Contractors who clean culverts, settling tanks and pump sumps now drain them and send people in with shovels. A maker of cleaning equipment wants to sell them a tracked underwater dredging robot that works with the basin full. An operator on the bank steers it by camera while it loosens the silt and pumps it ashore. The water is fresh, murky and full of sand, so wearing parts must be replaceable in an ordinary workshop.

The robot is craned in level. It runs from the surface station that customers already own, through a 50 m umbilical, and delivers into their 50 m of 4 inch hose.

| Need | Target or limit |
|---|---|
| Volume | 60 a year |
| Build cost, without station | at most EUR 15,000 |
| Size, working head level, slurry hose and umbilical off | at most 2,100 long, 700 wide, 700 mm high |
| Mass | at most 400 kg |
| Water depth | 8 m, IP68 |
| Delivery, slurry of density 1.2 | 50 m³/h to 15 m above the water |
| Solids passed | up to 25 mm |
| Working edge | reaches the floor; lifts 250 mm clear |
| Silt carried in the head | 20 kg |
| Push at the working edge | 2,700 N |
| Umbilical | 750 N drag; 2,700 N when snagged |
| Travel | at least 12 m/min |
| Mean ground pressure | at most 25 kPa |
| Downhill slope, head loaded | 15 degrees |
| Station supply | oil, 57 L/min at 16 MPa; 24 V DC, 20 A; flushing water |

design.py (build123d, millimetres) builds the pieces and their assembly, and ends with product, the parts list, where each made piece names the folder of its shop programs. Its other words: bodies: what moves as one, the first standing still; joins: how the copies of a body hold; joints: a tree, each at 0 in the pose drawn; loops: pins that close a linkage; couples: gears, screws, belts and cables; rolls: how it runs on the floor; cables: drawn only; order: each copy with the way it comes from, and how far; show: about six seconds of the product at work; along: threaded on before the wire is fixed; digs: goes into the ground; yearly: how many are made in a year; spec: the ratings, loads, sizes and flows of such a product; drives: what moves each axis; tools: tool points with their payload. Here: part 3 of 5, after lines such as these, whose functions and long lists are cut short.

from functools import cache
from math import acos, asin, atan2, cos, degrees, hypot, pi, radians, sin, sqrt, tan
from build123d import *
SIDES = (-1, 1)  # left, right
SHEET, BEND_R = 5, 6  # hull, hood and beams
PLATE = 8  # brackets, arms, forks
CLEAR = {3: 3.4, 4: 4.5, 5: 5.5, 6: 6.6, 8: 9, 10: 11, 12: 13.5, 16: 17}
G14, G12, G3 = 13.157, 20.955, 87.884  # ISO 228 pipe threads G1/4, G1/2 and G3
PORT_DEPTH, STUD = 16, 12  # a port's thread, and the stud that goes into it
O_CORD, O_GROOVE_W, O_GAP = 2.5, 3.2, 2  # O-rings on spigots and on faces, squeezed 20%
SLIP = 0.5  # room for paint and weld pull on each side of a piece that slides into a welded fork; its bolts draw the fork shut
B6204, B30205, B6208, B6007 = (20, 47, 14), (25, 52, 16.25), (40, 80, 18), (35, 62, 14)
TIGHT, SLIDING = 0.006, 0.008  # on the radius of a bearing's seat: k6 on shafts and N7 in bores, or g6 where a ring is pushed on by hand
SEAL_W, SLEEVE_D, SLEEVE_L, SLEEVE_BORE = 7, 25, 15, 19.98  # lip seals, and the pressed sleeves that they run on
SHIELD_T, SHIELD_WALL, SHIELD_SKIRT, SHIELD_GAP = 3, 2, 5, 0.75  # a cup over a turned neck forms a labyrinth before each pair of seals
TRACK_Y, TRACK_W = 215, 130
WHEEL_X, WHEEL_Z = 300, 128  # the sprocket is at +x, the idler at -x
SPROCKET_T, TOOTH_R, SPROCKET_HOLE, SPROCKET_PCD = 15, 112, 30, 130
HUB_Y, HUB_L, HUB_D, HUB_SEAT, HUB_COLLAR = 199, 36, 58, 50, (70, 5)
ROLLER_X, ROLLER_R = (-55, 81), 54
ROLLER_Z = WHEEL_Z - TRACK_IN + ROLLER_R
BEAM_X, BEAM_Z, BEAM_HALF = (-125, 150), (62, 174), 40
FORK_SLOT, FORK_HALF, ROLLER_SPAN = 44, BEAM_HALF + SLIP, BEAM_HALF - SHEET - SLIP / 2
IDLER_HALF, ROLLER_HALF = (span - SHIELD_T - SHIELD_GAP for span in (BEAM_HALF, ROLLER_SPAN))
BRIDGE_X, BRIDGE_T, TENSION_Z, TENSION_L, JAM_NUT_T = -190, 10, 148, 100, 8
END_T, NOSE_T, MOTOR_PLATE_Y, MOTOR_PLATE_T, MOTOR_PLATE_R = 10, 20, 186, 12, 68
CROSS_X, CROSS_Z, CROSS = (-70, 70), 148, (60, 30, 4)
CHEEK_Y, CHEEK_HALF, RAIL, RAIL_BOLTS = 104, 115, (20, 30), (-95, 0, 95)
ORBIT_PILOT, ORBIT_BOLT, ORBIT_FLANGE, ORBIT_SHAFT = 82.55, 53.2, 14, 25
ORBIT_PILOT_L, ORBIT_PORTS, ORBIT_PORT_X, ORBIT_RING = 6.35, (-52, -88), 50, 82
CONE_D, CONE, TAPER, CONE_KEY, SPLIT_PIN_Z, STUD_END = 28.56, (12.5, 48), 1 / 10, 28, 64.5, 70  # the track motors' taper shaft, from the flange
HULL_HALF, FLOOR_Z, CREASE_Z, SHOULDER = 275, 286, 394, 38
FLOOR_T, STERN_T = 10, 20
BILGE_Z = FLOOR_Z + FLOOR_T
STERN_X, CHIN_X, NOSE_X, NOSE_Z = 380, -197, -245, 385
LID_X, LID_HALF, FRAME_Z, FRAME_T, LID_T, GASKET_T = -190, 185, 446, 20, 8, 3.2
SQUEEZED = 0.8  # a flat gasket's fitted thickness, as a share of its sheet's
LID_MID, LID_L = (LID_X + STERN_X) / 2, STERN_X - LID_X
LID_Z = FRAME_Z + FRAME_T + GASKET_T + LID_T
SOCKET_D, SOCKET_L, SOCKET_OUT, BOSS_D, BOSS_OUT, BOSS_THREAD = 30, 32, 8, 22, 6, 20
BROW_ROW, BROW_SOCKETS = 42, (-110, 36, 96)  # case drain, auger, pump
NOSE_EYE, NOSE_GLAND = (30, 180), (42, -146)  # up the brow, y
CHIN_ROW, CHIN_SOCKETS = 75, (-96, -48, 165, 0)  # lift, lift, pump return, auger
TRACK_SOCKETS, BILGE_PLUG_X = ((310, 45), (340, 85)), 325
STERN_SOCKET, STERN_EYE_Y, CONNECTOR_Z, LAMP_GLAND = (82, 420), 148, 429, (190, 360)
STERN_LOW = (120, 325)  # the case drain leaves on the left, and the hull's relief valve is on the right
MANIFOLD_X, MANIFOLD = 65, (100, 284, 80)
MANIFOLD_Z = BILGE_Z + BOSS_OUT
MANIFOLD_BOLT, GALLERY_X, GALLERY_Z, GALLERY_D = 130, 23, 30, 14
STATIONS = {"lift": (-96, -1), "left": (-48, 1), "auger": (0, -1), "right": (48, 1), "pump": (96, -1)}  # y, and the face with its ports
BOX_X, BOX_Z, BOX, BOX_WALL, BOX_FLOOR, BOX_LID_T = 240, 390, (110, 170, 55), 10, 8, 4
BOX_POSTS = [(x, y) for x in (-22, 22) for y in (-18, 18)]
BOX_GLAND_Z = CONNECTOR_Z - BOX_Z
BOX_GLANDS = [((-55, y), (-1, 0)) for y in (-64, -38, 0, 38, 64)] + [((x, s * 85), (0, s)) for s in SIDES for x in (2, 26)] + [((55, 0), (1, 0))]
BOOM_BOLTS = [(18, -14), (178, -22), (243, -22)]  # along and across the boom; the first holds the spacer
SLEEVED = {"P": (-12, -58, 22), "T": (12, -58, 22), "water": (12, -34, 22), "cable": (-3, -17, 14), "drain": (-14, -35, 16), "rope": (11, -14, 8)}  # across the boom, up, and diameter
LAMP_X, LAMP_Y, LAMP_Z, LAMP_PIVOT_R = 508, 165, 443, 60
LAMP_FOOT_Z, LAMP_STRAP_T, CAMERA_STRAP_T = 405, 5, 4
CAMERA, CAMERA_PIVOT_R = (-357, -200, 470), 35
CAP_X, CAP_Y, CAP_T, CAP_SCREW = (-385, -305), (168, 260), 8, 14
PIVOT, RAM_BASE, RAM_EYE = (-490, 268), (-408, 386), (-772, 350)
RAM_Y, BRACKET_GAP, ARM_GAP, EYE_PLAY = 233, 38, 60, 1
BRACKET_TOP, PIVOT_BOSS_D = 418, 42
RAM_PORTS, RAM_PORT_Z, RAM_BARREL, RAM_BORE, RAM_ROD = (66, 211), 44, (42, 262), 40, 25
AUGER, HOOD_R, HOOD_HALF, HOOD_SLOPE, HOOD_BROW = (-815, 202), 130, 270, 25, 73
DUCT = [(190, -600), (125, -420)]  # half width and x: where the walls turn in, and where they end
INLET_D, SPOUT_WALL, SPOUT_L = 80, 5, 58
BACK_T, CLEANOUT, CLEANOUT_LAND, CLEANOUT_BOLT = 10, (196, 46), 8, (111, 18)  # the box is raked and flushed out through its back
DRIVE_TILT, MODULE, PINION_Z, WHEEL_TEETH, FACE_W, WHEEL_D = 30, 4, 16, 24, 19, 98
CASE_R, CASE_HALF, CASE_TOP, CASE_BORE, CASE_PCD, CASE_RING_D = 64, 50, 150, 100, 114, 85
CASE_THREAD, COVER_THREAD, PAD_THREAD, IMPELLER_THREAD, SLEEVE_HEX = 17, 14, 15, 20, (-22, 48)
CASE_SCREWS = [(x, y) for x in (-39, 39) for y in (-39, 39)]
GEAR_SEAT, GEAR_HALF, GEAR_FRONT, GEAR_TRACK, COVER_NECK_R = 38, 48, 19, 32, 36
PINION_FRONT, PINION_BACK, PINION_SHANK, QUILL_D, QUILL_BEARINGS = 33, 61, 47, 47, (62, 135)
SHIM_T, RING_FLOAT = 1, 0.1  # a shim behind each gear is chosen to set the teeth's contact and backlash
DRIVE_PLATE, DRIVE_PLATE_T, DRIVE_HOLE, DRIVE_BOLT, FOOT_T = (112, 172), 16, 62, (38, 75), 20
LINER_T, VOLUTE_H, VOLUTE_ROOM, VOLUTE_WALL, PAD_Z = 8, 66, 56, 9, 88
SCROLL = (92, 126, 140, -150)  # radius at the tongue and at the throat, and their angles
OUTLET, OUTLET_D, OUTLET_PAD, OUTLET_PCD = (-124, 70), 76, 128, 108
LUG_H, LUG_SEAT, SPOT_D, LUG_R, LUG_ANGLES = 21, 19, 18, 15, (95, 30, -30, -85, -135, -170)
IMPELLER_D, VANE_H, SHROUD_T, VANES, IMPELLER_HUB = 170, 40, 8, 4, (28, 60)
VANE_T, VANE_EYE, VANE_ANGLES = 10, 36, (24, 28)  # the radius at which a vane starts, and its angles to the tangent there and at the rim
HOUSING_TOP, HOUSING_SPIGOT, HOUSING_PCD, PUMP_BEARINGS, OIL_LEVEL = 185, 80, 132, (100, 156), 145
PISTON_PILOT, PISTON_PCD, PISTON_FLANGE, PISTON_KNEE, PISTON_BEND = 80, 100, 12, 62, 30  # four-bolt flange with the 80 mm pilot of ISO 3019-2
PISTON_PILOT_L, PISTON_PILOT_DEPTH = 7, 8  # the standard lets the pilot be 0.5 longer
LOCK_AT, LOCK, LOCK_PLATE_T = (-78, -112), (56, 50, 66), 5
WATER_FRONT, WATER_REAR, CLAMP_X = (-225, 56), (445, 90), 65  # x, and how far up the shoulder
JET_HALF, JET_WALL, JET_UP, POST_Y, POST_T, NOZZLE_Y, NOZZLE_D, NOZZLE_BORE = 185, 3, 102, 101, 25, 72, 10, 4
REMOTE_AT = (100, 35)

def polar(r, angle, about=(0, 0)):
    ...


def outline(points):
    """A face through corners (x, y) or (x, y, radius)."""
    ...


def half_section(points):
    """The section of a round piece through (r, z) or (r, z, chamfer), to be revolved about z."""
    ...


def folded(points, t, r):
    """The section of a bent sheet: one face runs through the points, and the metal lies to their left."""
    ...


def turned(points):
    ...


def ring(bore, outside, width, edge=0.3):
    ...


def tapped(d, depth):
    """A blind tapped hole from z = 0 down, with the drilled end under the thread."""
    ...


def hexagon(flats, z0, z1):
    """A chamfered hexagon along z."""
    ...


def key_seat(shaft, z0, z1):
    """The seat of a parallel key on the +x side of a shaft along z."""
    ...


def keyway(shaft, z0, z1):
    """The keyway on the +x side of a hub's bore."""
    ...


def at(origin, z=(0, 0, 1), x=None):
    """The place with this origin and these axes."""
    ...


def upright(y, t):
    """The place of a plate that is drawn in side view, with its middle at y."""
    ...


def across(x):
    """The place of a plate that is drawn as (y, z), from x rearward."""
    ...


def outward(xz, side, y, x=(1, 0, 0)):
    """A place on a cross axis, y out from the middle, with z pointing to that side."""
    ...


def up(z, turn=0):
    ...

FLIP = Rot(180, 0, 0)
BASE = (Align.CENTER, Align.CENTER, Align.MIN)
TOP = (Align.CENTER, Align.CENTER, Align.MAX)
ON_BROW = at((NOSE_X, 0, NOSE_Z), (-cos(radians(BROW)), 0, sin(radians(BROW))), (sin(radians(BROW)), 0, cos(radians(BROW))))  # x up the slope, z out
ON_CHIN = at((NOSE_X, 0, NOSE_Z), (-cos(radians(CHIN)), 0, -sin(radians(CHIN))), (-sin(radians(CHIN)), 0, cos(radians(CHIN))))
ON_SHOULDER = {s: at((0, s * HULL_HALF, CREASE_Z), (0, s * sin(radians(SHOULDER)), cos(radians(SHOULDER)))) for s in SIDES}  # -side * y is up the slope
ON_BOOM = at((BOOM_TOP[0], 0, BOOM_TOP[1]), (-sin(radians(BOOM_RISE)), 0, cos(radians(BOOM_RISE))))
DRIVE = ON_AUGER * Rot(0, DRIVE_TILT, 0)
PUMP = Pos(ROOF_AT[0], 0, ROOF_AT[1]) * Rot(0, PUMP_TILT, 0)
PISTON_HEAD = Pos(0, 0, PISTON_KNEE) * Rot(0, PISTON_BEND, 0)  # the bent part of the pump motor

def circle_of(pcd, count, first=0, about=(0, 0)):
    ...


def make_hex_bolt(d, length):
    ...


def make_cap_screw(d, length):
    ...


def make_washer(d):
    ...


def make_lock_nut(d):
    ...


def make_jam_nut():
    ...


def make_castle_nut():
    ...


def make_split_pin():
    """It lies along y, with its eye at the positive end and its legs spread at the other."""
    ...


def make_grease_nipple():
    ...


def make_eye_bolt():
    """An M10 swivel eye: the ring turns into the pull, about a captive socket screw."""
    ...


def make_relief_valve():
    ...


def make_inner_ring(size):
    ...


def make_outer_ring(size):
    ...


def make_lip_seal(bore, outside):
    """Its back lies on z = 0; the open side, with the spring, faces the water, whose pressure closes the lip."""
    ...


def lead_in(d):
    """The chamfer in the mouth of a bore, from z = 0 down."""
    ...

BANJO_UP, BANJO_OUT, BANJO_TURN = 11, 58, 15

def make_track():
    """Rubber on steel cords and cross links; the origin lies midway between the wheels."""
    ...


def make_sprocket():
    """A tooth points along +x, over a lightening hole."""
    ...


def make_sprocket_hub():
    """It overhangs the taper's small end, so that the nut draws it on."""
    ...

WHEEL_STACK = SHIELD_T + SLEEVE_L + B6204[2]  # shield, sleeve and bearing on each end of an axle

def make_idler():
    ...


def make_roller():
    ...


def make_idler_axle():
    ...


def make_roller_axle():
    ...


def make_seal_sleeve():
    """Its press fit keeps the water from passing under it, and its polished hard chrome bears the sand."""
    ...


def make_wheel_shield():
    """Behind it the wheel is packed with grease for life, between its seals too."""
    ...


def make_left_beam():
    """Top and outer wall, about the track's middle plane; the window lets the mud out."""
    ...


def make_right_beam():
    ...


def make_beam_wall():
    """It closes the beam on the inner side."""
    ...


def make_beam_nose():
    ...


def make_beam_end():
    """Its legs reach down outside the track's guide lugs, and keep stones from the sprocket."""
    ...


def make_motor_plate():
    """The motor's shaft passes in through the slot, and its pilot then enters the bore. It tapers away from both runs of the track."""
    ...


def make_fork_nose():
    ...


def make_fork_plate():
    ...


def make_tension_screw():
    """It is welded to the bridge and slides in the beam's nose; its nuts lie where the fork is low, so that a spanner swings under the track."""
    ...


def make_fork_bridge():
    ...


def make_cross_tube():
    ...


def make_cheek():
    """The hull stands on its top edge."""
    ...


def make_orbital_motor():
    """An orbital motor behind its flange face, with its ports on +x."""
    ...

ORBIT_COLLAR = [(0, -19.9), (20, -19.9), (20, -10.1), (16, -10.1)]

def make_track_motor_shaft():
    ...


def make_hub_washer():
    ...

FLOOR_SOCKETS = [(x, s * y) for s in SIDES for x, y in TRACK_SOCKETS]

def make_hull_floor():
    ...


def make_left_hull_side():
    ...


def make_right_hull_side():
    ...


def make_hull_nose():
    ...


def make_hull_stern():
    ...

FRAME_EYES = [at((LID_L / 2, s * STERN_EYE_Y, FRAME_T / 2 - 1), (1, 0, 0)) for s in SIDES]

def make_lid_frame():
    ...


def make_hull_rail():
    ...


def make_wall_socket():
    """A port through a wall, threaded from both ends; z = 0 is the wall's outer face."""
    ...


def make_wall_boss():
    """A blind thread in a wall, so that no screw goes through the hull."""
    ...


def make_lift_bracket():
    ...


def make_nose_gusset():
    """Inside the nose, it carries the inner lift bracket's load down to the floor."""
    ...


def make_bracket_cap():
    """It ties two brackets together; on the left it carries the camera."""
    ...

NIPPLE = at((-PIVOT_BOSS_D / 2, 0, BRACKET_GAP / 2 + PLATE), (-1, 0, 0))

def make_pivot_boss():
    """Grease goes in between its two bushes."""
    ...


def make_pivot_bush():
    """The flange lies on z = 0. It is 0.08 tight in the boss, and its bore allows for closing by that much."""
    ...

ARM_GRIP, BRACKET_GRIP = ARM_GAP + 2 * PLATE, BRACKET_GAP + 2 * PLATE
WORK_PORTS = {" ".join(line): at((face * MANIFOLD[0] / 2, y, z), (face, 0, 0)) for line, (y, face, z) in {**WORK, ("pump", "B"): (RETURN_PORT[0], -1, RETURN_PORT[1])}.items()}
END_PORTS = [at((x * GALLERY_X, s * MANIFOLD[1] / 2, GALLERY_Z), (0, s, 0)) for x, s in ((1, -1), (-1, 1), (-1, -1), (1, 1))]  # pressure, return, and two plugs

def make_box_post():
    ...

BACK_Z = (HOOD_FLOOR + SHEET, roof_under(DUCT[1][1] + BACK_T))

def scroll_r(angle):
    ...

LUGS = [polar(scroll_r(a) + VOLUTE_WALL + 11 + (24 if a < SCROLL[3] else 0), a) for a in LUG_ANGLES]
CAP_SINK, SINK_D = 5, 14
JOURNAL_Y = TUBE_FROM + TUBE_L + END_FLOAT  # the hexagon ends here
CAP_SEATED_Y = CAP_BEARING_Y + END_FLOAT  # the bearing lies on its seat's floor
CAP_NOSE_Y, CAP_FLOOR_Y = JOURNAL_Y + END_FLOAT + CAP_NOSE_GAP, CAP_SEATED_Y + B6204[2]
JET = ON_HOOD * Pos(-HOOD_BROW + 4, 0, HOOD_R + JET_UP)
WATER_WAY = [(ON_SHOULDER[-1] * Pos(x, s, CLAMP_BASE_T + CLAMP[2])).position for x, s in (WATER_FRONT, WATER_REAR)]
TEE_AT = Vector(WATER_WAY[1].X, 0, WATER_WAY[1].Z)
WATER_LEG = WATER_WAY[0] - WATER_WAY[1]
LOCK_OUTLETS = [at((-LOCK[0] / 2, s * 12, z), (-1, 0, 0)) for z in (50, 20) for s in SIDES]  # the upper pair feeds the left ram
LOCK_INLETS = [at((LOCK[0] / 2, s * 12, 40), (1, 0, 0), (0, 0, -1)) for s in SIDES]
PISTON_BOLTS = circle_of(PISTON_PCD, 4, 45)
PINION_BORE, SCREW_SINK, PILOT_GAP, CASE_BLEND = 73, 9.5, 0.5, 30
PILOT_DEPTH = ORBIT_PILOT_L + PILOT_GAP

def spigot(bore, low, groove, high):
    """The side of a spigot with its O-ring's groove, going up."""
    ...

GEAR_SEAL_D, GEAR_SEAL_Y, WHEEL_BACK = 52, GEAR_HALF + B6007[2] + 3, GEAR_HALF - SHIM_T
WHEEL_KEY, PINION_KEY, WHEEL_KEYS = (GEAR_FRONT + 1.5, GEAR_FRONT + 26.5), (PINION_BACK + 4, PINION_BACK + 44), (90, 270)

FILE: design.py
def bevel_gear(teeth, mate, front, hub, back, turn):
    """A solid straight bevel gear with its apex at the origin, and its back up z."""
    cone, slant = atan2(teeth, mate), MODULE * hypot(teeth, mate) / 2
    toe = 1 - FACE_W / slant

    def heel(out):
        return (slant * sin(cone) + out * cos(cone), slant * cos(cone) - out * sin(cone))

    flank = [(-1.3, 0.92), (-0.5, 0.87), (0, 0.75), (0.5, 0.55), (1, 0.3)]  # height and half thickness, in modules
    points = [Vector(heel(h * MODULE)[0], s * w * MODULE, heel(h * MODULE)[1]) for s in SIDES for h, w in flank[::-s]]
    root, under = heel(-1.2 * MODULE), heel(-2.4 * MODULE)
    with BuildPart() as p:
        revolve(half_section([(0, front), (root[0] * toe - 1, front), (root[0] * toe, root[1] * toe), root, under, (hub / 2, under[1]), (hub / 2, back), (0, back)]), Axis.Z)
        with PolarLocations(0, teeth, turn):
            add(Solid.make_loft([Wire.make_polygon([q * k for q in points]) for k in (toe, 1)], ruled=True))
    return p.part


def make_bevel_wheel():
    with BuildPart() as p:
        add(bevel_gear(WHEEL_TEETH, PINION_Z, GEAR_FRONT + 0.001, 60, WHEEL_BACK, 180 / WHEEL_TEETH))
        Cylinder(WHEEL_D / 2, WHEEL_BACK, align=BASE, mode=Mode.INTERSECT)
        Hole(GEAR_SEAT / 2)
        with Locations(*[up(0, turn) for turn in WHEEL_KEYS]):
            add(keyway(GEAR_SEAT, 0, WHEEL_BACK), mode=Mode.SUBTRACT)
    return p.part


def make_bevel_pinion():
    """It is in one piece with its shank, so that no keyway lies under the teeth."""
    r, end = ORBIT_SHAFT / 2 - 0.015, PINION_BACK + PINION_SHANK
    with BuildPart() as p:
        add(bevel_gear(PINION_Z, WHEEL_TEETH, PINION_FRONT, 44, PINION_BACK, 0))
        revolve(half_section([(0, PINION_BACK), (r, PINION_BACK), (r, end, 1), (0, end)]), Axis.Z)
        add(key_seat(ORBIT_SHAFT, *PINION_KEY), mode=Mode.SUBTRACT)
    return p.part


AUGER_FLANGE = CASE_TOP + DRIVE_PLATE_T
QUILL_COLLAR, QUILL_TOP, CHIP_ROOM = (QUILL_BEARINGS[0] + B6208[2], QUILL_BEARINGS[1]), QUILL_BEARINGS[1] + B6208[2], 6
RING_RECESS = QUILL_TOP + RING_FLOAT - CASE_TOP


def make_quill():
    """The pinion's shank goes into its keyed bore from below, and the motor's shaft from above."""
    bore, seat, low = ORBIT_SHAFT / 2, B6208[0] / 2 + TIGHT, QUILL_BEARINGS[0]
    with BuildPart() as p:
        revolve(half_section([(bore, low, 0.5), (seat, low, 0.6), (seat, QUILL_COLLAR[0]), (QUILL_D / 2, QUILL_COLLAR[0]), (QUILL_D / 2, QUILL_COLLAR[1]), (seat, QUILL_COLLAR[1]), (seat, QUILL_TOP, 0.6), (bore, QUILL_TOP, 1)]), Axis.Z)
        add(keyway(ORBIT_SHAFT, low, QUILL_TOP), mode=Mode.SUBTRACT)
    return p.part


def make_quill_spacer():
    """It stands between the outer rings of the quill's bearings."""
    return ring(PINION_BORE, B6208[1] - 0.2, QUILL_COLLAR[1] - QUILL_COLLAR[0], 0.5)


def make_drive_plate():
    """The upper bearing stands out of the case into its recess: that centres the plate, and shuts the bearings in. An O-ring round the motor's SAE A pilot seals against its flange."""
    with BuildPart() as p:
        with BuildSketch():
            RectangleRounded(*DRIVE_PLATE, 6)
            Circle(DRIVE_HOLE / 2, mode=Mode.SUBTRACT)
            with GridLocations(2 * DRIVE_BOLT[0], 2 * DRIVE_BOLT[1], 2, 2):
                Circle(CLEAR[10] / 2, mode=Mode.SUBTRACT)
            with GridLocations(0, 2 * ORBIT_BOLT, 1, 2):
                Circle(12 / 2, mode=Mode.SUBTRACT)
        extrude(amount=DRIVE_PLATE_T)
        Cylinder(B6208[1] / 2 + 0.025, RING_RECESS, align=BASE, mode=Mode.SUBTRACT)
        add(FLIP * lead_in(B6208[1]), mode=Mode.SUBTRACT)
        with Locations(up(DRIVE_PLATE_T)):
            Cylinder(ORBIT_PILOT / 2 + 0.025, PILOT_DEPTH, align=TOP, mode=Mode.SUBTRACT)
            Cylinder(ORBIT_PILOT / 2 + O_GROOVE_W, O_GAP, align=TOP, mode=Mode.SUBTRACT)
        with Locations(*[(x, y, DRIVE_PLATE_T) for x, y in CASE_SCREWS]):
            CounterBoreHole(CLEAR[8] / 2, SINK_D / 2, SCREW_SINK)
    return p.part


def make_auger_motor_shaft():
    with BuildPart() as p:
        revolve(half_section([*ORBIT_COLLAR, (16, 10), (ORBIT_SHAFT / 2 - 0.01, 10), (ORBIT_SHAFT / 2 - 0.01, 50, 1), (0, 50)]), Axis.Z)
        add(key_seat(ORBIT_SHAFT, 15, 47))
    return p.part


# ---------------------------------------------------------------- slurry pump


def scroll(grow, inside):
    """The volute's room, or its outside, grown by so much."""
    spiral = [polar(scroll_r(a) + grow, a) for a in range(SCROLL[2] - (0 if inside else 40), SCROLL[3] - 1, -25)]
    r = OUTLET_D / 2 + 3 + grow + (0 if inside else 16)
    turn = [polar(r, a, OUTLET) for a in ((200, 160, 120, 80, 40, 0, -35) if inside else (195, 160, 125, 90, 60))]
    throat = polar(scroll_r(SCROLL[3]) + grow + (14 if inside else 20), -172)
    tongue = [polar(99, 157 - grow / 2)] if inside else []
    return Face(Wire([Edge.make_spline([(x, y, 0) for x, y in [*spiral, throat, *turn, *tongue]], periodic=True)]))


CAST_STOCK, DRAFT = 3, tan(radians(2))
VOLUTE_BORES = [((0, 0), HOUSING_SPIGOT), (OUTLET, OUTLET_D)]


def volute_body(stock=0):
    """The casting's outside; stock is added to the faces that are machined."""
    foot = VOLUTE_H - 14
    high = PAD_Z - LINER_T + stock - foot
    with BuildPart() as p:
        loft([Pos(0, 0, z) * scroll(VOLUTE_WALL + 2 - z * DRAFT, False) for z in (-stock, VOLUTE_H)], ruled=True)
        fillet(p.edges().group_by(Axis.Z)[-1], 12)
        with BuildSketch(Plane.XY.offset(foot)) as pads:
            Circle(HOUSING_PCD / 2 + 9)
            with Locations(OUTLET):
                Circle(OUTLET_PAD / 2 - 1)
            with Locations(Location(Vector(OUTLET) / 2, degrees(atan2(OUTLET[1], OUTLET[0])))):
                Rectangle(60, 56)
            fillet(pads.vertices().filter_by(lambda v: OUTLET[0] < v.X < 0), 6)
        extrude(amount=high, taper=2)
        fillet(p.edges(Select.NEW).filter_by(lambda e: e.center().Z > foot + 1), 3)
        for (x, y), a in zip(LUGS, LUG_ANGLES):
            with BuildSketch(Plane.XY.offset(LUG_H)):
                with Locations(Location((x, y), a)):
                    with Locations((-10, 0)):
                        SlotCenterToCenter(20, 2 * LUG_R)
            extrude(amount=-LUG_H - stock, taper=-2)
            fillet(p.edges(Select.NEW).filter_by(lambda e: e.center().Z > 1), 3)
    return p.part

def volute_room(stock=0):
    with BuildPart() as p:
        loft([Pos(0, 0, z) * scroll(-z * DRAFT, True) for z in (-stock, VOLUTE_ROOM)], ruled=True)
        fillet(p.edges().group_by(Axis.Z)[-1], 4)
    return p.part


HOUSING_BOLTS, OUTLET_BOLTS = circle_of(HOUSING_PCD, 4, 15), circle_of(OUTLET_PCD, 4, 15, OUTLET)


def make_volute():
    """Open below, where the liner closes it; both are bedded in sealant."""
    with BuildPart() as p:
        add(volute_body())
        add(volute_room(1), mode=Mode.SUBTRACT)
        for centre, d in VOLUTE_BORES:
            with Locations((*centre, VOLUTE_ROOM - 1)):
                Cylinder(d / 2, PAD_Z, align=BASE, mode=Mode.SUBTRACT)
        with Locations(*LUGS):
            Cylinder(CLEAR[8] / 2, LUG_H, align=BASE, mode=Mode.SUBTRACT)
        with Locations(*[(x, y, LUG_SEAT) for x, y in LUGS]):
            Cylinder(SPOT_D / 2, VOLUTE_H, align=BASE, mode=Mode.SUBTRACT)
        add(up(PAD_Z - LINER_T) * lead_in(HOUSING_SPIGOT), mode=Mode.SUBTRACT)
        with Locations(*[(x, y, PAD_Z - LINER_T) for x, y in OUTLET_BOLTS]):
            add(tapped(8, PAD_THREAD), mode=Mode.SUBTRACT)
        with Locations(*HOUSING_BOLTS):
            Hole(8 / 2)
    return p.part


def make_suction_liner():
    """Its left corner ends with the volute's lug, clear of the track when that is fully taken up"""
    with BuildPart() as p:
        with BuildSketch():
            add(outline([(-189, 130, 50), (-5, 132, 60), (128, 80, 50), (138, -80, 50), (12, -156, 40), (-125, -128, 40), (-189, -35, 40)]))
            Circle(INLET_D / 2, mode=Mode.SUBTRACT)
            with Locations(*LUGS):
                Circle(CLEAR[8] / 2, mode=Mode.SUBTRACT)
        extrude(amount=LINER_T)
    return p.part


IMPELLER_Z = LINER_T + 1  # the vanes' gap over the liner


def vane_line():
    """The arc that leaves the eye and meets the rim at the vanes' angles."""
    r0, r1, (b0, b1) = VANE_EYE, (IMPELLER_D - VANE_T / 2) / 2, VANE_ANGLES
    radius = (r1**2 - r0**2) / (2 * (r1 * cos(radians(b1)) - r0 * cos(radians(b0))))
    off = hypot(*polar(-radius, b0, (r0, 0)))
    return Edge.make_three_point_arc(*[polar(r, -degrees(acos((r**2 + off**2 - radius**2) / (2 * r * off)))) for r in (r0, (r0 + r1) / 2, r1)])


def impeller_blank(stock=0):
    """Swept vanes under a back shroud, in the pump's frame; both are trimmed at the rim."""
    shroud, rim = IMPELLER_Z + VANE_H, IMPELLER_D / 2 + stock
    low, back = IMPELLER_Z - stock, shroud + SHROUD_T + stock
    with BuildPart() as p:
        revolve(half_section([(0, IMPELLER_HUB[0] - stock), (18, IMPELLER_HUB[0] - stock), (20, shroud - 6), (26, shroud), (rim + VANE_T, shroud), (rim + VANE_T, back), (0, back)]), Axis.Z)
        with BuildSketch(Plane.XY.offset(shroud)):
            with PolarLocations(0, VANES):
                SlotArc(vane_line(), VANE_T)
        extrude(amount=low - shroud, taper=2)
        fillet([e for e in p.edges(Select.LAST) if abs(e.center().Z - shroud) < 0.01 and 27 < hypot(*tuple(e @ 0.5)[:2]) < rim + VANE_T - 1], 2)
        revolve(half_section([(0, low), (rim - bool(stock), low), (rim + bool(stock), back), (0, back)]), Axis.Z, mode=Mode.INTERSECT)
    return p.part


IMPELLER_BACK = IMPELLER_Z + VANE_H + SHROUD_T
IMPELLER_KEY = (IMPELLER_BACK - 24, IMPELLER_BACK - 4)


def make_impeller():
    """It turns clockwise, seen from above. As the vanes wear, shims go behind it to close the gap again."""
    with BuildPart() as p:
        add(impeller_blank())
        Hole(20 / 2)
        add(keyway(20, IMPELLER_HUB[0], IMPELLER_BACK), mode=Mode.SUBTRACT)
    return p.part


def make_impeller_washer():
    return ring(9, 28, 3)


HOUSING_FLANGE, WAIST_D, MOTOR_SEAT_T = 12, 88, 16
HOUSING_LOW, HOUSING_RING_Z, HOUSING_PILOT_Z = LINER_T + VOLUTE_ROOM + 1, 78, HOUSING_TOP - PISTON_PILOT_DEPTH
SEAL_ROOM_D, SEAL_D, SEAT_Z, SEAT_L = 46, 40, IMPELLER_BACK + 25, 7.5  # a 25 mm bellows seal with its G60 seat
HOUSING_PLUG, PUMP_FLOAT = Rot(0, 0, 30) * at((WAIST_D / 2 - 0.6, 0, OIL_LEVEL), (1, 0, 0)), 0.6


def make_pump_housing():
    """The face seal sits in its foot. Two bearings run above it in oil, which is filled and checked at the plug; the lower one, with tapered rollers, takes the impeller's thrust, which keeps it seated.
    An O-ring round the motor's pilot seals against its flange."""
    (low, high), seat, upper, pilot = PUMP_BEARINGS, B30205[1] / 2, B6007[1] / 2, HOUSING_PILOT_Z
    with BuildPart() as p:
        revolve(half_section([(SEAL_ROOM_D / 2, HOUSING_LOW, 1), *spigot(HOUSING_SPIGOT, HOUSING_LOW, HOUSING_RING_Z, PAD_Z), (74, PAD_Z), (74, PAD_Z + HOUSING_FLANGE, 1),
                              (WAIST_D / 2, PAD_Z + HOUSING_FLANGE), (WAIST_D / 2, HOUSING_TOP - MOTOR_SEAT_T), (59, HOUSING_TOP - MOTOR_SEAT_T), (59, HOUSING_TOP, 1),
                              (PISTON_PILOT / 2 + O_GROOVE_W, HOUSING_TOP), (PISTON_PILOT / 2 + O_GROOVE_W, HOUSING_TOP - O_GAP), (PISTON_PILOT / 2 + 0.02, HOUSING_TOP - O_GAP, 0.3), (PISTON_PILOT / 2 + 0.02, pilot),
                              (upper, pilot, 1), (upper, high - 1), (seat, high - 1, 1), (seat, low), (seat - 3, low), (seat - 3, low - 6), (16, low - 6),
                              (16, SEAT_Z + SEAT_L), (SEAL_D / 2, SEAT_Z + SEAT_L), (SEAL_D / 2, SEAT_Z + 0.5, 1), (SEAL_ROOM_D / 2, SEAT_Z + 0.5)]), Axis.Z)
        with Locations(HOUSING_PLUG):
            Cylinder(G14 / 2, WAIST_D / 2, mode=Mode.SUBTRACT)
        with Locations(*[(x, y, PAD_Z) for x, y in HOUSING_BOLTS]):
            Cylinder(CLEAR[8] / 2, HOUSING_FLANGE, align=BASE, mode=Mode.SUBTRACT)
        with Locations(*[(x, y, HOUSING_TOP) for x, y in PISTON_BOLTS]):
            Cylinder(8 / 2, MOTOR_SEAT_T, align=TOP, mode=Mode.SUBTRACT)
    return p.part


SHAFT_COLLAR, SHAFT_TOP, SHAFT_KEYWAY, PISTON_SHAFT = PUMP_BEARINGS[0] + B30205[2], HOUSING_TOP - 12, 28, 40
SPACER_Z = PUMP_BEARINGS[1] + B6007[2]


def make_pump_shaft():
    low, socket_floor = IMPELLER_HUB[0] + 0.5, SHAFT_TOP - SHAFT_KEYWAY - CHIP_ROOM
    with BuildPart() as p:
        revolve(half_section([(0, low), (9.99, low, 1), (9.99, IMPELLER_BACK), (B30205[0] / 2 + TIGHT, IMPELLER_BACK, 1), (B30205[0] / 2 + TIGHT, SHAFT_COLLAR), (16, SHAFT_COLLAR), (16, SHAFT_COLLAR + 5), (20, SHAFT_COLLAR + 5),
                              (20, PUMP_BEARINGS[1]), (B6007[0] / 2 + TIGHT, PUMP_BEARINGS[1]), (B6007[0] / 2 + TIGHT, SHAFT_TOP, 1), (10, SHAFT_TOP, 1), (10, socket_floor), (0, socket_floor)]), Axis.Z)
        add(keyway(20, SHAFT_TOP - SHAFT_KEYWAY, SHAFT_TOP), mode=Mode.SUBTRACT)
        add(key_seat(20, *IMPELLER_KEY), mode=Mode.SUBTRACT)
        with Locations(up(low) * FLIP):
            add(tapped(8, IMPELLER_THREAD), mode=Mode.SUBTRACT)
    return p.part


def make_pump_spacer():
    """It floats under the motor's pilot, even the longest."""
    return ring(54, B6007[1] - 0.1, HOUSING_TOP - PISTON_PILOT_L - PUMP_FLOAT - SPACER_Z, 0.5)


def make_face_seal():
    """The sprung ring and its bellows, which grips the shaft and turns with it."""
    return ring(B30205[0] - 0.7, 41, SEAT_Z - IMPELLER_BACK - 0.05, 1)


def make_seal_seat():
    """The still ring in its rubber cup."""
    return ring(B30205[0] + 2, SEAL_D + 0.8, SEAT_L, 0.5)


PISTON_PORT, PISTON_DRAIN = (42, 100), PISTON_HEAD * at((-48, 0, 58), (-1, 0, 0), (0, -0.5, -0.87))


def make_pump_motor():
    """A bent-axis piston motor on z = 0, with a valve block across its ribbed end cover."""
    with BuildPart() as p:
        Box(92, 92, PISTON_FLANGE, align=BASE)
        fillet(p.edges().filter_by(Axis.Z), 10)
        revolve(half_section([(0, -PISTON_PILOT_L), (PISTON_PILOT / 2, -PISTON_PILOT_L, 1), (PISTON_PILOT / 2, PISTON_FLANGE), (41, PISTON_FLANGE), (41, PISTON_KNEE), (0, PISTON_KNEE)]), Axis.Z)
        with Locations(up(PISTON_KNEE)):
            Sphere(43)
        with Locations(PISTON_HEAD):
            add(turned([(0, 0), (42, 0), (46, 40), (46, 68), (51, 68, 1), (51, 84, 3), (30, 98), (0, 98)]))
            with PolarLocations(0, 8, 22.5):
                add(Solid.extrude(Plane.XZ.offset(-2.5) * outline([(20, 82), (49, 82), (49, 87), (28, 108), (20, 108)]), (0, -5, 0)))
            with Locations(up(PISTON_PORT[1])):
                Box(44, 2 * PISTON_PORT[0], 32)
            with Locations(Pos(12, 0, PISTON_PORT[1] + 10)):
                Box(76, 34, 16)
            with Locations(*[(x, 0, PISTON_PORT[1] + 18) for x in (0, 34)]):
                add(hexagon(22, 0, 10))
            with Locations(at((42, -12, 14), (1, -0.6, 0))):
                add(hexagon(22, -8, 12))
            with Locations(*[outward((0, PISTON_PORT[1]), s, PISTON_PORT[0]) for s in SIDES]):
                Cylinder(G12 / 2, PORT_DEPTH, align=TOP, mode=Mode.SUBTRACT)
                Cylinder(16.5, 12, align=BASE, mode=Mode.SUBTRACT)
        with Locations(PISTON_DRAIN):
            Cylinder(15, 12, align=TOP)
            Cylinder(G12 / 2, PORT_DEPTH, align=TOP, mode=Mode.SUBTRACT)
            Cylinder(16, 10, align=BASE, mode=Mode.SUBTRACT)
        with Locations(*PISTON_BOLTS):
            Cylinder(CLEAR[8] / 2, PISTON_FLANGE, align=BASE, mode=Mode.SUBTRACT)
        Cylinder(12.55, 40, mode=Mode.SUBTRACT)
        with Locations(up(10)):
            Cylinder(18.05, 10, align=BASE, mode=Mode.SUBTRACT)
    return p.part


def make_pump_motor_shaft():
    with BuildPart() as p:
        revolve(half_section([(0, -PISTON_SHAFT), (9.99, -PISTON_SHAFT, 1), (9.99, -10), (12.5, -10), (12.5, 10.1), (18, 10.1), (18, 19.9), (0, 19.9)]), Axis.Z)
        add(key_seat(20, -PISTON_SHAFT + 2, -13))
    return p.part


OUTLET_FLANGE, OUTLET_GASKET_T, CAM_ARMS = 12, 1.2, 107  # the inboard arm opens between the auger's hose elbow and the lock valve
OUTLET_THREAD, CAM_D, HOSE_TAIL_D, HOSE_TAIL = (20, 40), 91.5, 101.6, (112, 180)  # G3; the 3 inch cam adaptor of A-A-59326; the bore of a 4 inch hose


def make_outlet_gasket():
    with BuildPart() as p:
        with BuildSketch():
            Circle(OUTLET_PAD / 2 - 2)
            Circle(OUTLET_D / 2, mode=Mode.SUBTRACT)
            with Locations(*circle_of(OUTLET_PCD, 4, 15)):
                Circle(CLEAR[8] / 2, mode=Mode.SUBTRACT)
        extrude(amount=OUTLET_GASKET_T / SQUEEZED)
    return p.part


def make_outlet_spigot():
    """It takes the volute's own four bolts to the G3 thread of a stock coupling."""
    top = OUTLET_THREAD[1]
    with BuildPart() as p:
        revolve(half_section([(OUTLET_D / 2, 0), (OUTLET_PAD / 2 - 1, 0), (OUTLET_PAD / 2 - 1, OUTLET_FLANGE, 1), (G3 / 2, OUTLET_FLANGE), (G3 / 2, top, 1.5), (OUTLET_D / 2, top)]), Axis.Z)
        with Locations(*circle_of(OUTLET_PCD, 4, 15)):
            Cylinder(CLEAR[8] / 2, OUTLET_FLANGE, align=BASE, mode=Mode.SUBTRACT)
    return p.part


def make_cam_coupling():
    """A 3 inch cam adaptor with a female thread, and locked on it the coupler with the slurry hose's tail."""
    bore, tail, (low, seat), (root, top) = OUTLET_D / 2, HOSE_TAIL_D / 2, OUTLET_THREAD, HOSE_TAIL
    barbs = [corner for z in (root + 22, root + 44) for corner in ((tail, z), (tail + 1, z), (tail, z + 6))]
    with BuildPart() as p:
        with BuildSketch(Plane.XY.offset(low)):
            RegularPolygon(49, 8, major_radius=False, rotation=CAM_ARMS + 22.5)
        extrude(amount=seat - low + 4)
        revolve(half_section([(0, seat), (CAM_D / 2, seat), (CAM_D / 2, seat + 10), (53, seat + 10, 2), (53, root, 2), (tail, root), *barbs, (tail, top, 1.5), (0, top)]), Axis.Z)
        with PolarLocations(0, 2, CAM_ARMS):
            with Locations((56, 0, 72)):
                Box(14, 20, 26)
            add(Solid.extrude(Plane.XZ.offset(-5) * outline([(58, 62, 3), (68, 62, 4), (68, 102), (66, 152, 2), (60, 152, 2), (58, 102)]), (0, -10, 0)))
        revolve(half_section([(0, low), (G3 / 2, low), (G3 / 2, seat), (bore, seat), (bore, root - 12), (tail - 5, root), (tail - 5, top), (0, top)]), Axis.Z, mode=Mode.SUBTRACT)
    return p.part


# ---------------------------------------------------------------- remote control, drawn on z = 0 with the operator at -y

REMOTE_H, HOOP_X, RAIL_AT = 108, 108, (-78, 136)
HOOP_WINDOW = [(-70, REMOTE_H), (-70, 148, 16), (28, 170, 40), (56, 152, 8), (56, REMOTE_H)]
STRAP_X, STRAP_W, STRAP_TOP = (-45, 45), 38, (-87, REMOTE_H + 6)
MONITOR = at((0, 22, 146), (0, -cos(radians(26)), sin(radians(26))))  # y up the screen, z out of it


def make_remote_case():
    def section(wide, deep, corner):
        return outline([(s * (wide / 2 - corner * c), t * (deep / 2 - corner * (1 - c)), 6) for s, t, c in ((1, -1, 1), (1, -1, 0), (1, 1, 0), (1, 1, 1), (-1, 1, 1), (-1, 1, 0), (-1, -1, 0), (-1, -1, 1))])
    with BuildPart() as p:
        loft([Pos(0, 0, z) * section(*size) for z, size in ((0, (192, 132, 14)), (54, (220, 160, 24)), (REMOTE_H, (220, 160, 24)))], ruled=True)
        with BuildSketch(Plane.XY.offset(REMOTE_H - 10)):
            add(outline([(-80, -81), (80, -81), (74, -77), (-74, -77)]))  # the recess for the operator's body
        extrude(amount=-REMOTE_H, mode=Mode.SUBTRACT)
        with Locations(*[(s * 110, -36, REMOTE_H - 22) for s in SIDES]):
            Box(10, 24, 28)  # latches
        with BuildSketch(*[Plane.YZ.offset(s * (HOOP_X - 6)) for s in SIDES]):  # the ribs that carry the guard hoops
            add(outline(HOOP_WINDOW))
            add(outline([(-62, REMOTE_H), (-62, 142, 10), (27, 162, 32), (48, 147, 6), (48, REMOTE_H)]), mode=Mode.SUBTRACT)
        extrude(amount=6, both=True)
    return p.part


def make_remote_panel():
    with BuildPart() as p:
        with BuildSketch(Plane.XY.offset(REMOTE_H)):
            RectangleRounded(190, 146, 16)
        extrude(amount=8)
        with Locations(*[(x, -52, REMOTE_H + 8) for x in (-72, -36, 0, 36, 72)]):
            Cylinder(5, 4, align=BASE)
            Cylinder(2, 14, align=BASE)
        with Locations(*[(0, y, REMOTE_H + 8) for y in (-22, 0)]):
            Cylinder(3, 2, align=BASE)  # pilot lamps
        with Locations((70, 52, REMOTE_H + 8)):  # the stop button, behind the monitor
            Cylinder(8, 10, align=BASE)
        with Locations((70, 52, REMOTE_H + 18)):
            Cylinder(15, 8, align=BASE)
    return p.part


def make_remote_hoop():
    with BuildPart() as p:
        with BuildSketch(Plane.YZ):
            add(outline([(-90, REMOTE_H), (-90, 160, 30), (30, 186, 50), (72, 160, 16), (72, REMOTE_H)]))
            add(outline(HOOP_WINDOW), mode=Mode.SUBTRACT)
        extrude(amount=12, both=True)
        fillet([e for e in p.edges() if abs(e.center().X) > 11 and e.center().Z > REMOTE_H + 1], 3)
    return p.part


def make_remote_rail():
    with BuildPart() as p:
        with Locations((0, *RAIL_AT)):
            Cylinder(8, 2 * HOOP_X - 24, rotation=(0, 90, 0))
    return p.part


def make_remote_lever():
    with BuildPart() as p:
        Box(28, 46, 6, align=BASE)
        with GridLocations(21, 38, 2, 2):
            Cylinder(2.2, 7.5, align=BASE)
        revolve(half_section([(0, 6), (13, 6), (13, 12), (10, 14), (12, 18), (8, 22), (10, 26), (6, 32), (0, 32)]), Axis.Z)
        with Locations(up(30)):
            Box(18, 12, 30, align=BASE)
    return p.part


def make_monitor():
    with BuildPart() as p:
        with BuildSketch(Plane(MONITOR)):
            with Locations((0, 58)):
                RectangleRounded(174, 116, 5)
        extrude(amount=-22)
        with BuildSketch(Plane(MONITOR)):
            with Locations((0, 62)):
                Rectangle(154, 87)
        extrude(amount=-3, mode=Mode.SUBTRACT)
        with BuildSketch(Plane(MONITOR)):
            with Locations((0, 62)):
                RectangleRounded(162, 95, 2)  # the bezel's step
        extrude(amount=-1.5, mode=Mode.SUBTRACT)
        with Locations(*[MONITOR * Pos(x, 8) for x in range(-24, 25, 12)]):
            Cylinder(3, 3)
        with Locations(MONITOR * Pos(44, 8)):
            Box(10, 3, 2)  # infrared window
        with Locations((0, 46, REMOTE_H + 8)):
            Cone(22, 10, 42, align=BASE)
    return p.part


def make_screen():
    with BuildPart() as p:
        with Locations(MONITOR * Pos(0, 62, -2)):
            Box(154, 87, 2)
    return p.part


def make_strap():
    fall = folded([STRAP_TOP, (STRAP_TOP[0], 60), (-112, 0), (-150, 0)], -2, 14)
    loop = [(64, -140), (58, -196, 36), (-24, -190, 30), (-112, -104, 40), (-140, -160, 30), (-208, -180), (-212, 28), (-150, 8, 50), (-112, -76, 30), (-60, -112), (-30, -140), (-4, -162, 14), (28, -158, 8), (26, -140)]
    with BuildPart() as p:
        for x in STRAP_X:
            extrude(Plane.YZ.offset(x) * fall, amount=STRAP_W / 2, both=True)
        with BuildSketch():
            add(outline(loop))
            add(outline([(-190, -136, 8), (-160, -124, 20), (-142, -76, 14), (-170, -26, 20), (-190, -20, 8)]), mode=Mode.SUBTRACT)
        extrude(amount=2)
        with BuildSketch():
            with Locations((-218, -76)):
                RectangleRounded(56, 214, 22)
        extrude(amount=14, taper=20)
    return p.part


def make_strap_ring():
    with BuildPart() as p:
        with BuildSketch():
            RectangleRounded(STRAP_W + 8, 14, 4)
            RectangleRounded(STRAP_W + 2, 8, 1, mode=Mode.SUBTRACT)
        extrude(amount=3)
    return p.part


def make_strap_buckle():
    with BuildPart() as p:
        with BuildSketch():
            RectangleRounded(30, 50, 4)
            Rectangle(24, 44, mode=Mode.SUBTRACT)
        extrude(amount=3)
    return p.part


# ---------------------------------------------------------------- where the pieces go

SPROCKET_AT, DOWN = (WHEEL_X, WHEEL_Z), (0, 0, -1)
TRACK_MOTORS = [outward(SPROCKET_AT, s, MOTOR_PLATE_Y, (-1, 0, 0)) for s in SIDES]
IDLERS = [outward((-WHEEL_X, WHEEL_Z), 1, s * TRACK_Y) for s in SIDES]
ROLLERS = [outward((x, ROLLER_Z), 1, s * TRACK_Y) for s in SIDES for x in ROLLER_X]
WHEEL_ENDS = [(w * end, span, half) for wheels, span, half in ((IDLERS, BEAM_HALF, IDLER_HALF), (ROLLERS, ROLLER_SPAN, ROLLER_HALF)) for w in wheels for end in (FLIP, up(0))]
FORK_SIDES = [upright(s * TRACK_Y + t * (FORK_HALF + PLATE / 2), PLATE) for s in SIDES for t in SIDES]
AUGER_ENDS = [DRIVE * outward((0, 0), s, 0) for s in SIDES]
AUGER_AXIS = AUGER_ENDS[1]
CAP_ENDS = [outward(AUGER, s, 0) for s in SIDES]
PLACES_6007 = [*[e * up(GEAR_HALF) for e in AUGER_ENDS], PUMP * up(PUMP_BEARINGS[1])]
LID = Pos(LID_MID, 0, 0)
MANIFOLD_AT, BOX_AT = Pos(MANIFOLD_X, 0, MANIFOLD_Z), Pos(BOX_X, 0, BOX_Z)
VALVES = {name: MANIFOLD_AT * Pos(0, y, MANIFOLD[2]) for name, (y, _) in STATIONS.items()}
BOX_GLAND_AT = [BOX_AT * at((*place, BOX_GLAND_Z), (*way, 0)) for place, way in BOX_GLANDS]
HULL_GLANDS = [ON_BROW * Pos(*NOSE_GLAND), *[across(STERN_X) * Pos(s * LAMP_GLAND[0], LAMP_GLAND[1]) for s in SIDES]]
CONNECTOR, RELIEF_VALVE = (across(STERN_X) * Pos(*place) for place in ((0, CONNECTOR_Z), STERN_LOW))
BILGE_PLUG = at((BILGE_PLUG_X, 0, FLOOR_Z), DOWN)
BROW_PORTS = dict(zip(("drain", "auger A", "pump A"), [ON_BROW * Pos(BROW_ROW, y) for y in BROW_SOCKETS]))
CHIN_PORTS = dict(zip(("lift A", "lift B", "pump B", "auger B"), [ON_CHIN * Pos(-CHIN_ROW, y) for y in CHIN_SOCKETS]))
NOSE_PORTS = {**BROW_PORTS, **CHIN_PORTS}
FLOOR_PORTS = dict(zip(("left A", "left B", "right A", "right B"), [at((x, y, FLOOR_Z), DOWN, (-1, 0, 0)) for x, y in FLOOR_SOCKETS]))
STERN_PORTS = {line: across(STERN_X) * Pos(s * y, z) for line, s, (y, z) in (("P", -1, STERN_SOCKET), ("T", 1, STERN_SOCKET), ("drain", -1, STERN_LOW))}
OUTER_END, INNER_END = up(SOCKET_OUT), up(SOCKET_OUT - SOCKET_L) * FLIP
EYE_BOSSES = [ON_BROW * Pos(NOSE_EYE[0], s * NOSE_EYE[1]) for s in SIDES]
LAMP_BOSSES = [at((STERN_X, s * LAMP_Y, LAMP_FOOT_Z), (1, 0, 0), (0, 0, 1)) for s in SIDES]
FLOOR_BOSSES = [Pos(MANIFOLD_X, s * MANIFOLD_BOLT, BILGE_Z) for s in SIDES]
LAMPS = [at((LAMP_X, s * LAMP_Y, LAMP_Z), (1, 0, 0), (0, 0, 1)) for s in SIDES]
CAMERA_AT, CAMERA_FOOT = at(CAMERA, (-1, 0, 0), (0, 0, 1)), Pos(*CAMERA[:2], BRACKET_TOP + CAP_T)
SWIVELS = [q * outward((0, 0), s, r) for q, r in (*[(q, LAMP_PIVOT_R + LAMP_STRAP_T) for q in LAMPS], (CAMERA_AT, CAMERA_PIVOT_R + CAMERA_STRAP_T)) for s in SIDES]
RAMS = [at((RAM_BASE[0], s * RAM_Y, RAM_BASE[1]), (RAM_EYE[1] - RAM_BASE[1], 0, RAM_BASE[0] - RAM_EYE[0]), (RAM_EYE[0] - RAM_BASE[0], 0, RAM_EYE[1] - RAM_BASE[1])) for s in SIDES]
BANJOS = [ram * Pos(x, 0, RAM_PORT_Z) * up(0, s * BANJO_TURN) for s, ram in zip(SIDES, RAMS) for x in RAM_PORTS]
ARM_PINS = [outward(place, s, RAM_Y + ARM_GAP / 2 + PLATE) for place in (PIVOT, RAM_EYE) for s in SIDES]
RAM_PINS = [outward(RAM_BASE, s, RAM_Y + BRACKET_GAP / 2 + PLATE) for s in SIDES]
PIN_ENDS = [*[q * up(-ARM_GRIP) * FLIP for q in ARM_PINS], *[q * up(-BRACKET_GRIP) * FLIP for q in RAM_PINS]]
AUGER_MOTOR, PUMP_MOTOR = DRIVE * up(AUGER_FLANGE) * FLIP, PUMP * up(HOUSING_TOP)
LOCK_VALVE = PUMP_MOTOR * Pos(*LOCK_AT, PISTON_FLANGE + LOCK_PLATE_T)
OUTLET_AT = PUMP * Pos(*OUTLET, PAD_Z + OUTLET_GASKET_T)
PIVOT_BOSSES = [outward(PIVOT, s, RAM_Y - BRACKET_GAP / 2 - PLATE) for s in SIDES]
TRACK_SHAFTS = [outward(SPROCKET_AT, s, MOTOR_PLATE_Y, DOWN) for s in SIDES]
CLEANOUT_AT = across(DUCT[1][1] + BACK_T) * Pos(0, sum(BACK_Z) / 2)
ROPE_TERMINAL = ON_BOOM * Pos(BOOM_BOLTS[0][0], SLEEVED["rope"][0], BOOM_BOLTS[0][1])
REMOTE = Pos(*REMOTE_AT, LID_Z)


def bedded(gap):
    """A gasket is drawn as cut, and so reaches into both faces."""
    return up(gap * (1 - 1 / SQUEEZED) / 2)


def on_side(v, side):
    """A point or direction of the left side, on either side."""
    return Vector(v.X, -side * v.Y, v.Z)


WATER_TUBES = [at(on_side(WATER_WAY[1], s), Vector(0, -s, 0).cross(on_side(WATER_LEG, s)), (0, -s, 0)) for s in SIDES]
WATER_ENDS = [at(on_side(WATER_WAY[0], s), on_side(WATER_LEG, s)) for s in SIDES]
TEE = at(TEE_AT, (0.8, 0, -0.6))
CLAMP_AT = WATER_WAY[1] + WATER_LEG * ((CLAMP_X - WATER_WAY[1].X) / WATER_LEG.X)
CLAMPS = [*[at(on_side(CLAMP_AT, s), ON_SHOULDER[s].z_axis.direction, ON_SHOULDER[s].z_axis.direction.cross(on_side(WATER_LEG, s))) for s in SIDES], *[JET * Pos(0, s * POST_Y) for s in SIDES]]
JET_ELBOWS = [at(JET.position + Vector(0, s * JET_HALF, 0), (0, s, 0), (0.9, 0, -0.4)) for s in SIDES]
NOZZLES = at(JET.position, (-1, 0, -0.1), (0, 0, 1))


def orbit_port(motor, k):
    return motor * at((ORBIT_PORT_X, 0, ORBIT_PORTS[k]), (1, 0, 0), DOWN)


def toward(port, way):
    """A swivel fitting in that port, turned so that its leg points that way."""
    return at(port.position, port.z_axis.direction, way)


# Hose fittings, by their place and line. Inside the hull they are turned so that each hose lies in a bow or a loop.
LIFT_LINES = ("lift A", "lift B")
MANIFOLD_PORTS = {line: MANIFOLD_AT * port for line, port in WORK_PORTS.items()}
SIDE_OF = {line: -1 if line.startswith("left") else 1 for line in FLOOR_PORTS}
ENDS_13 = {f"lock out {line}": LOCK_VALVE * port for line, port in zip(("left rear", "left front", "right rear", "right front"), LOCK_OUTLETS)}
ELBOWS_13 = {f"lock in {line}": LOCK_VALVE * port for line, port in zip("AB", LOCK_INLETS)}
REDUCING_ENDS = {
    **{f"nose out {line}": NOSE_PORTS[line] * OUTER_END for line in LIFT_LINES},
    **{f"track motor {side} {port}": orbit_port(motor, k) for side, motor in zip(("left", "right"), TRACK_MOTORS) for k, port in enumerate("BA")},
}
REDUCING_BENDS = {f"manifold {line}": toward(MANIFOLD_PORTS[line], (0, s, 0)) for line, s in SIDE_OF.items()}
REDUCING_ELBOWS = {
    **{f"floor in {line}": toward(port * INNER_END, (0, SIDE_OF[line], 0)) for line, port in FLOOR_PORTS.items()},
    **{f"floor out {line}": port * OUTER_END for line, port in FLOOR_PORTS.items()},
    **{f"manifold {line}": toward(MANIFOLD_PORTS[line], (0, -1, 0)) for line in LIFT_LINES},
    **{f"nose in {line}": toward(NOSE_PORTS[line] * INNER_END, (0, -1, rise)) for line, rise in zip(LIFT_LINES, (0.1, -0.55))},
}
ENDS_16 = {
    "manifold pump B": MANIFOLD_PORTS["pump B"],
    "nose out drain": NOSE_PORTS["drain"] * OUTER_END,
    "stern in drain": STERN_PORTS["drain"] * INNER_END,
    "stern out drain": STERN_PORTS["drain"] * OUTER_END,
}
BENDS_16 = {
    "nose in drain": NOSE_PORTS["drain"] * INNER_END * up(0, 40),
    "nose out auger A": NOSE_PORTS["auger A"] * OUTER_END * up(0, -10),
}
ELBOWS_16 = {
    **{f"manifold {line}": toward(MANIFOLD_PORTS[line], (0, 1, rise)) for line, rise in (("auger A", 0.35), ("auger B", 0), ("pump A", 0))},
    **{f"nose in {line}": toward(NOSE_PORTS[line] * INNER_END, (0, s, rise)) for line, s, rise in (("auger A", 1, 0.7), ("auger B", 1, 0.05), ("pump A", 1, 0.1), ("pump B", -1, -0.55))},
    "auger A": orbit_port(AUGER_MOTOR, 1),
}
ENDS_22 = {
    **{f"stern out {line}": STERN_PORTS[line] * OUTER_END for line in "PT"},
    "nose out auger B": NOSE_PORTS["auger B"] * OUTER_END,
}
BENDS_22 = {
    "stern in P": STERN_PORTS["P"] * INNER_END * up(0, 145),
    "stern in T": STERN_PORTS["T"] * INNER_END * up(0, 35),
    "nose out pump A": NOSE_PORTS["pump A"] * OUTER_END * up(0, 60),
}
ELBOWS_22 = {
    "gallery P": MANIFOLD_AT * END_PORTS[0] * up(0, 15),
    "gallery T": MANIFOLD_AT * END_PORTS[1] * up(0, -15),
    "auger B": orbit_port(AUGER_MOTOR, 0) * up(0, 100),
    "pump A": PUMP_MOTOR * PISTON_HEAD * outward((0, PISTON_PORT[1]), 1, PISTON_PORT[0], (-0.4, 0, -0.9)),
    "pump B": PUMP_MOTOR * PISTON_HEAD * outward((0, PISTON_PORT[1]), -1, PISTON_PORT[0], (0.6, 0, -1)),
    "nose out pump B": NOSE_PORTS["pump B"] * OUTER_END * up(0, -125),  # turned inboard, so that the hose hangs between the tracks
}
FITTINGS = {  # hose, bend and places
    "Hose end 6": (13, 0, ENDS_13), "Hose elbow 6": (13, 90, ELBOWS_13),
    "Reducing end 6": (13, 0, REDUCING_ENDS), "Reducing bend 6": (13, 45, REDUCING_BENDS), "Reducing elbow 6": (13, 90, REDUCING_ELBOWS),
    "Hose end 10": (16, 0, ENDS_16), "Hose bend 10": (16, 45, BENDS_16), "Hose elbow 10": (16, 90, ELBOWS_16),
    "Hose end 13": (22, 0, ENDS_22), "Hose bend 13": (22, 45, BENDS_22), "Hose elbow 13": (22, 90, ELBOWS_22),
}
DRAIN_VALVE = PUMP_MOTOR * PISTON_DRAIN

if __name__ == "__main__":
    bolt, screw, washer = make_hex_bolt, make_cap_screw, make_washer

    def several(piece, places):
        return [place * piece for place in places]

    assembly = Compound(children=[
        # undercarriage
        Pos(0, -TRACK_Y) * make_left_beam(),  # Left beam-1

        Pos(0, TRACK_Y) * make_right_beam(),  # Right beam-1
        *several(make_beam_wall(), [upright(s * (TRACK_Y - BEAM_HALF + SHEET / 2), SHEET) for s in SIDES]),  # Beam wall
        *several(make_cross_tube(), [Pos(x, 0, CROSS_Z) for x in CROSS_X]),  # Cross tube
        *several(make_cheek(), [upright(s * (CHEEK_Y + PLATE / 2), PLATE) for s in SIDES]),  # Cheek
        *several(make_beam_nose(), [Pos(0, s * TRACK_Y) * across(BEAM_X[0]) for s in SIDES]),  # Beam nose
        *several(make_beam_end(), [Pos(0, s * TRACK_Y) * across(BEAM_X[1]) for s in SIDES]),  # Beam end
        *several(make_motor_plate(), [Pos(WHEEL_X, 0, WHEEL_Z) * upright(s * (MOTOR_PLATE_Y + MOTOR_PLATE_T / 2), MOTOR_PLATE_T) for s in SIDES]),  # Motor plate
        *several(make_fork_plate(), FORK_SIDES),  # Fork plate
        *several(make_fork_nose(), FORK_SIDES),  # Fork nose
        *several(make_fork_bridge(), [Pos(0, s * TRACK_Y) * across(BRIDGE_X) for s in SIDES]),  # Fork bridge
        *several(make_tension_screw(), [at((BRIDGE_X + BRIDGE_T, s * TRACK_Y, TENSION_Z), (-1, 0, 0)) for s in SIDES]),  # Tension screw
        *several(make_jam_nut(), [at((BEAM_X[0] - k * JAM_NUT_T, s * TRACK_Y, TENSION_Z), (-1, 0, 0)) for s in SIDES for k in (1, 0)]),  # Jam nut
        *several(make_idler(), IDLERS),  # Idler
        *several(make_idler_axle(), IDLERS),  # Idler axle
        *several(make_roller(), ROLLERS),  # Roller
        *several(make_roller_axle(), ROLLERS),  # Roller axle
        *several(make_inner_ring(B6204), [*[w * up(span - WHEEL_STACK) for w, span, _ in WHEEL_ENDS], *[e * up(CAP_SEATED_Y) for e in CAP_ENDS]]),  # Inner ring 6204
        *several(make_outer_ring(B6204), [*[w * up(span - WHEEL_STACK) for w, span, _ in WHEEL_ENDS], *[e * up(CAP_SEATED_Y) for e in CAP_ENDS]]),  # Outer ring 6204
        *several(make_seal_sleeve(), [*[w * up(span - SHIELD_T - SLEEVE_L) for w, span, _ in WHEEL_ENDS], *[e * up(JOURNAL_Y) for e in CAP_ENDS]]),  # Seal sleeve
        *several(make_lip_seal(SLEEVE_D, B6204[1]), [*[w * up(half - k * SEAL_W) for w, _, half in WHEEL_ENDS for k in (2, 1)], *[e * up(CAP_NOSE_Y + 0.3 + k * SEAL_W) * FLIP for e in CAP_ENDS for k in (2, 1)]]),  # Wheel seal
        *several(make_wheel_shield(), [w * up(span) for w, span, _ in WHEEL_ENDS]),  # Wheel shield
        *several(washer(10), [w * up(FORK_HALF + PLATE) for w, *_ in WHEEL_ENDS]),  # Axle washer
        *several(bolt(10, 25), [w * up(FORK_HALF + PLATE + 2) for w, *_ in WHEEL_ENDS[:4]]),  # Idler bolt
        *several(bolt(10, 30), [w * up(FORK_HALF + PLATE + 2) for w, *_ in WHEEL_ENDS[4:]]),  # Roller bolt
        *several(make_orbital_motor(), TRACK_MOTORS),  # Track motor
        *several(make_track_motor_shaft(), TRACK_SHAFTS),  # Track motor shaft
        *several(bolt(12, 45), [m * Pos(0, t * ORBIT_BOLT, MOTOR_PLATE_T) for m in TRACK_MOTORS for t in SIDES]),  # Track motor bolt
        *several(make_lock_nut(12), [m * Pos(0, t * ORBIT_BOLT, -ORBIT_FLANGE) * FLIP for m in TRACK_MOTORS for t in SIDES]),  # Track motor nut
        *several(make_sprocket_hub(), [outward(SPROCKET_AT, s, HUB_Y, DOWN) for s in SIDES]),  # Sprocket hub
        *several(make_sprocket(), [outward(SPROCKET_AT, s, TRACK_Y - SPROCKET_T / 2, DOWN) for s in SIDES]),  # Sprocket
        *several(make_hub_washer(), [outward(SPROCKET_AT, s, HUB_Y + HUB_L) for s in SIDES]),  # Hub washer
        *several(make_castle_nut(), [outward(SPROCKET_AT, s, HUB_Y + HUB_L + 3, DOWN) for s in SIDES]),  # Castle nut
        *several(make_split_pin(), [q * up(SPLIT_PIN_Z) for q in TRACK_SHAFTS]),  # Split pin
        *several(make_track(), [Pos(0, s * TRACK_Y, WHEEL_Z) for s in SIDES]),  # Track
        # hull
        up(FLOOR_Z) * make_hull_floor(),  # Hull floor-1
        Location() * make_left_hull_side(),  # Left hull side-1
        Location() * make_right_hull_side(),  # Right hull side-1
        Location() * make_hull_nose(),  # Hull nose-1
        across(STERN_X - STERN_T) * make_hull_stern(),  # Hull stern-1
        LID * up(FRAME_Z) * make_lid_frame(),  # Lid frame-1
        *several(make_hull_rail(), [Pos(0, s * (CHEEK_Y - SLIP - RAIL[0] / 2), FLOOR_Z - RAIL[1] / 2) for s in SIDES]),  # Hull rail
        *several(bolt(10, 25), [outward((x, FLOOR_Z - RAIL[1] / 2), s, CHEEK_Y + PLATE) for s in SIDES for x in RAIL_BOLTS]),  # Rail bolt
        *several(make_wall_socket(), [*NOSE_PORTS.values(), *FLOOR_PORTS.values(), *STERN_PORTS.values()]),  # Wall socket
        *several(make_wall_boss(), [*EYE_BOSSES, *LAMP_BOSSES, *FLOOR_BOSSES]),  # Wall boss
        *several(make_box_post(), [Pos(BOX_X + x, y, BILGE_Z) for x, y in BOX_POSTS]),  # Box post
        *several(make_lift_bracket(), [upright(s * RAM_Y + t * (BRACKET_GAP + PLATE) / 2, PLATE) for s in SIDES for t in SIDES]),  # Lift bracket
        *several(make_nose_gusset(), [upright(s * (RAM_Y - (BRACKET_GAP + PLATE) / 2), PLATE) for s in SIDES]),  # Nose gusset
        *several(make_bracket_cap(), [at((sum(CAP_X) / 2, 0, BRACKET_TOP + CAP_T * (s < 0)), (0, 0, s)) for s in SIDES]),  # Bracket cap
        *several(make_pivot_boss(), PIVOT_BOSSES),  # Pivot boss
        *several(make_grease_nipple(), [boss * NIPPLE for boss in PIVOT_BOSSES]),  # Grease nipple
        *several(make_pivot_bush(), [outward(PIVOT, 1, s * RAM_Y) * end * up(BRACKET_GAP / 2 + PLATE) for s in SIDES for end in (FLIP, up(0))]),  # Pivot bush
        *several(make_eye_bolt(), [b * up(BOSS_OUT, 90) for b in EYE_BOSSES]),  # Eye bolt
        *several(make_eye_bolt(), [LID * up(FRAME_Z) * place for place in FRAME_EYES]),  # Stern eye bolt
        RELIEF_VALVE * make_relief_valve(),  # Relief valve-1
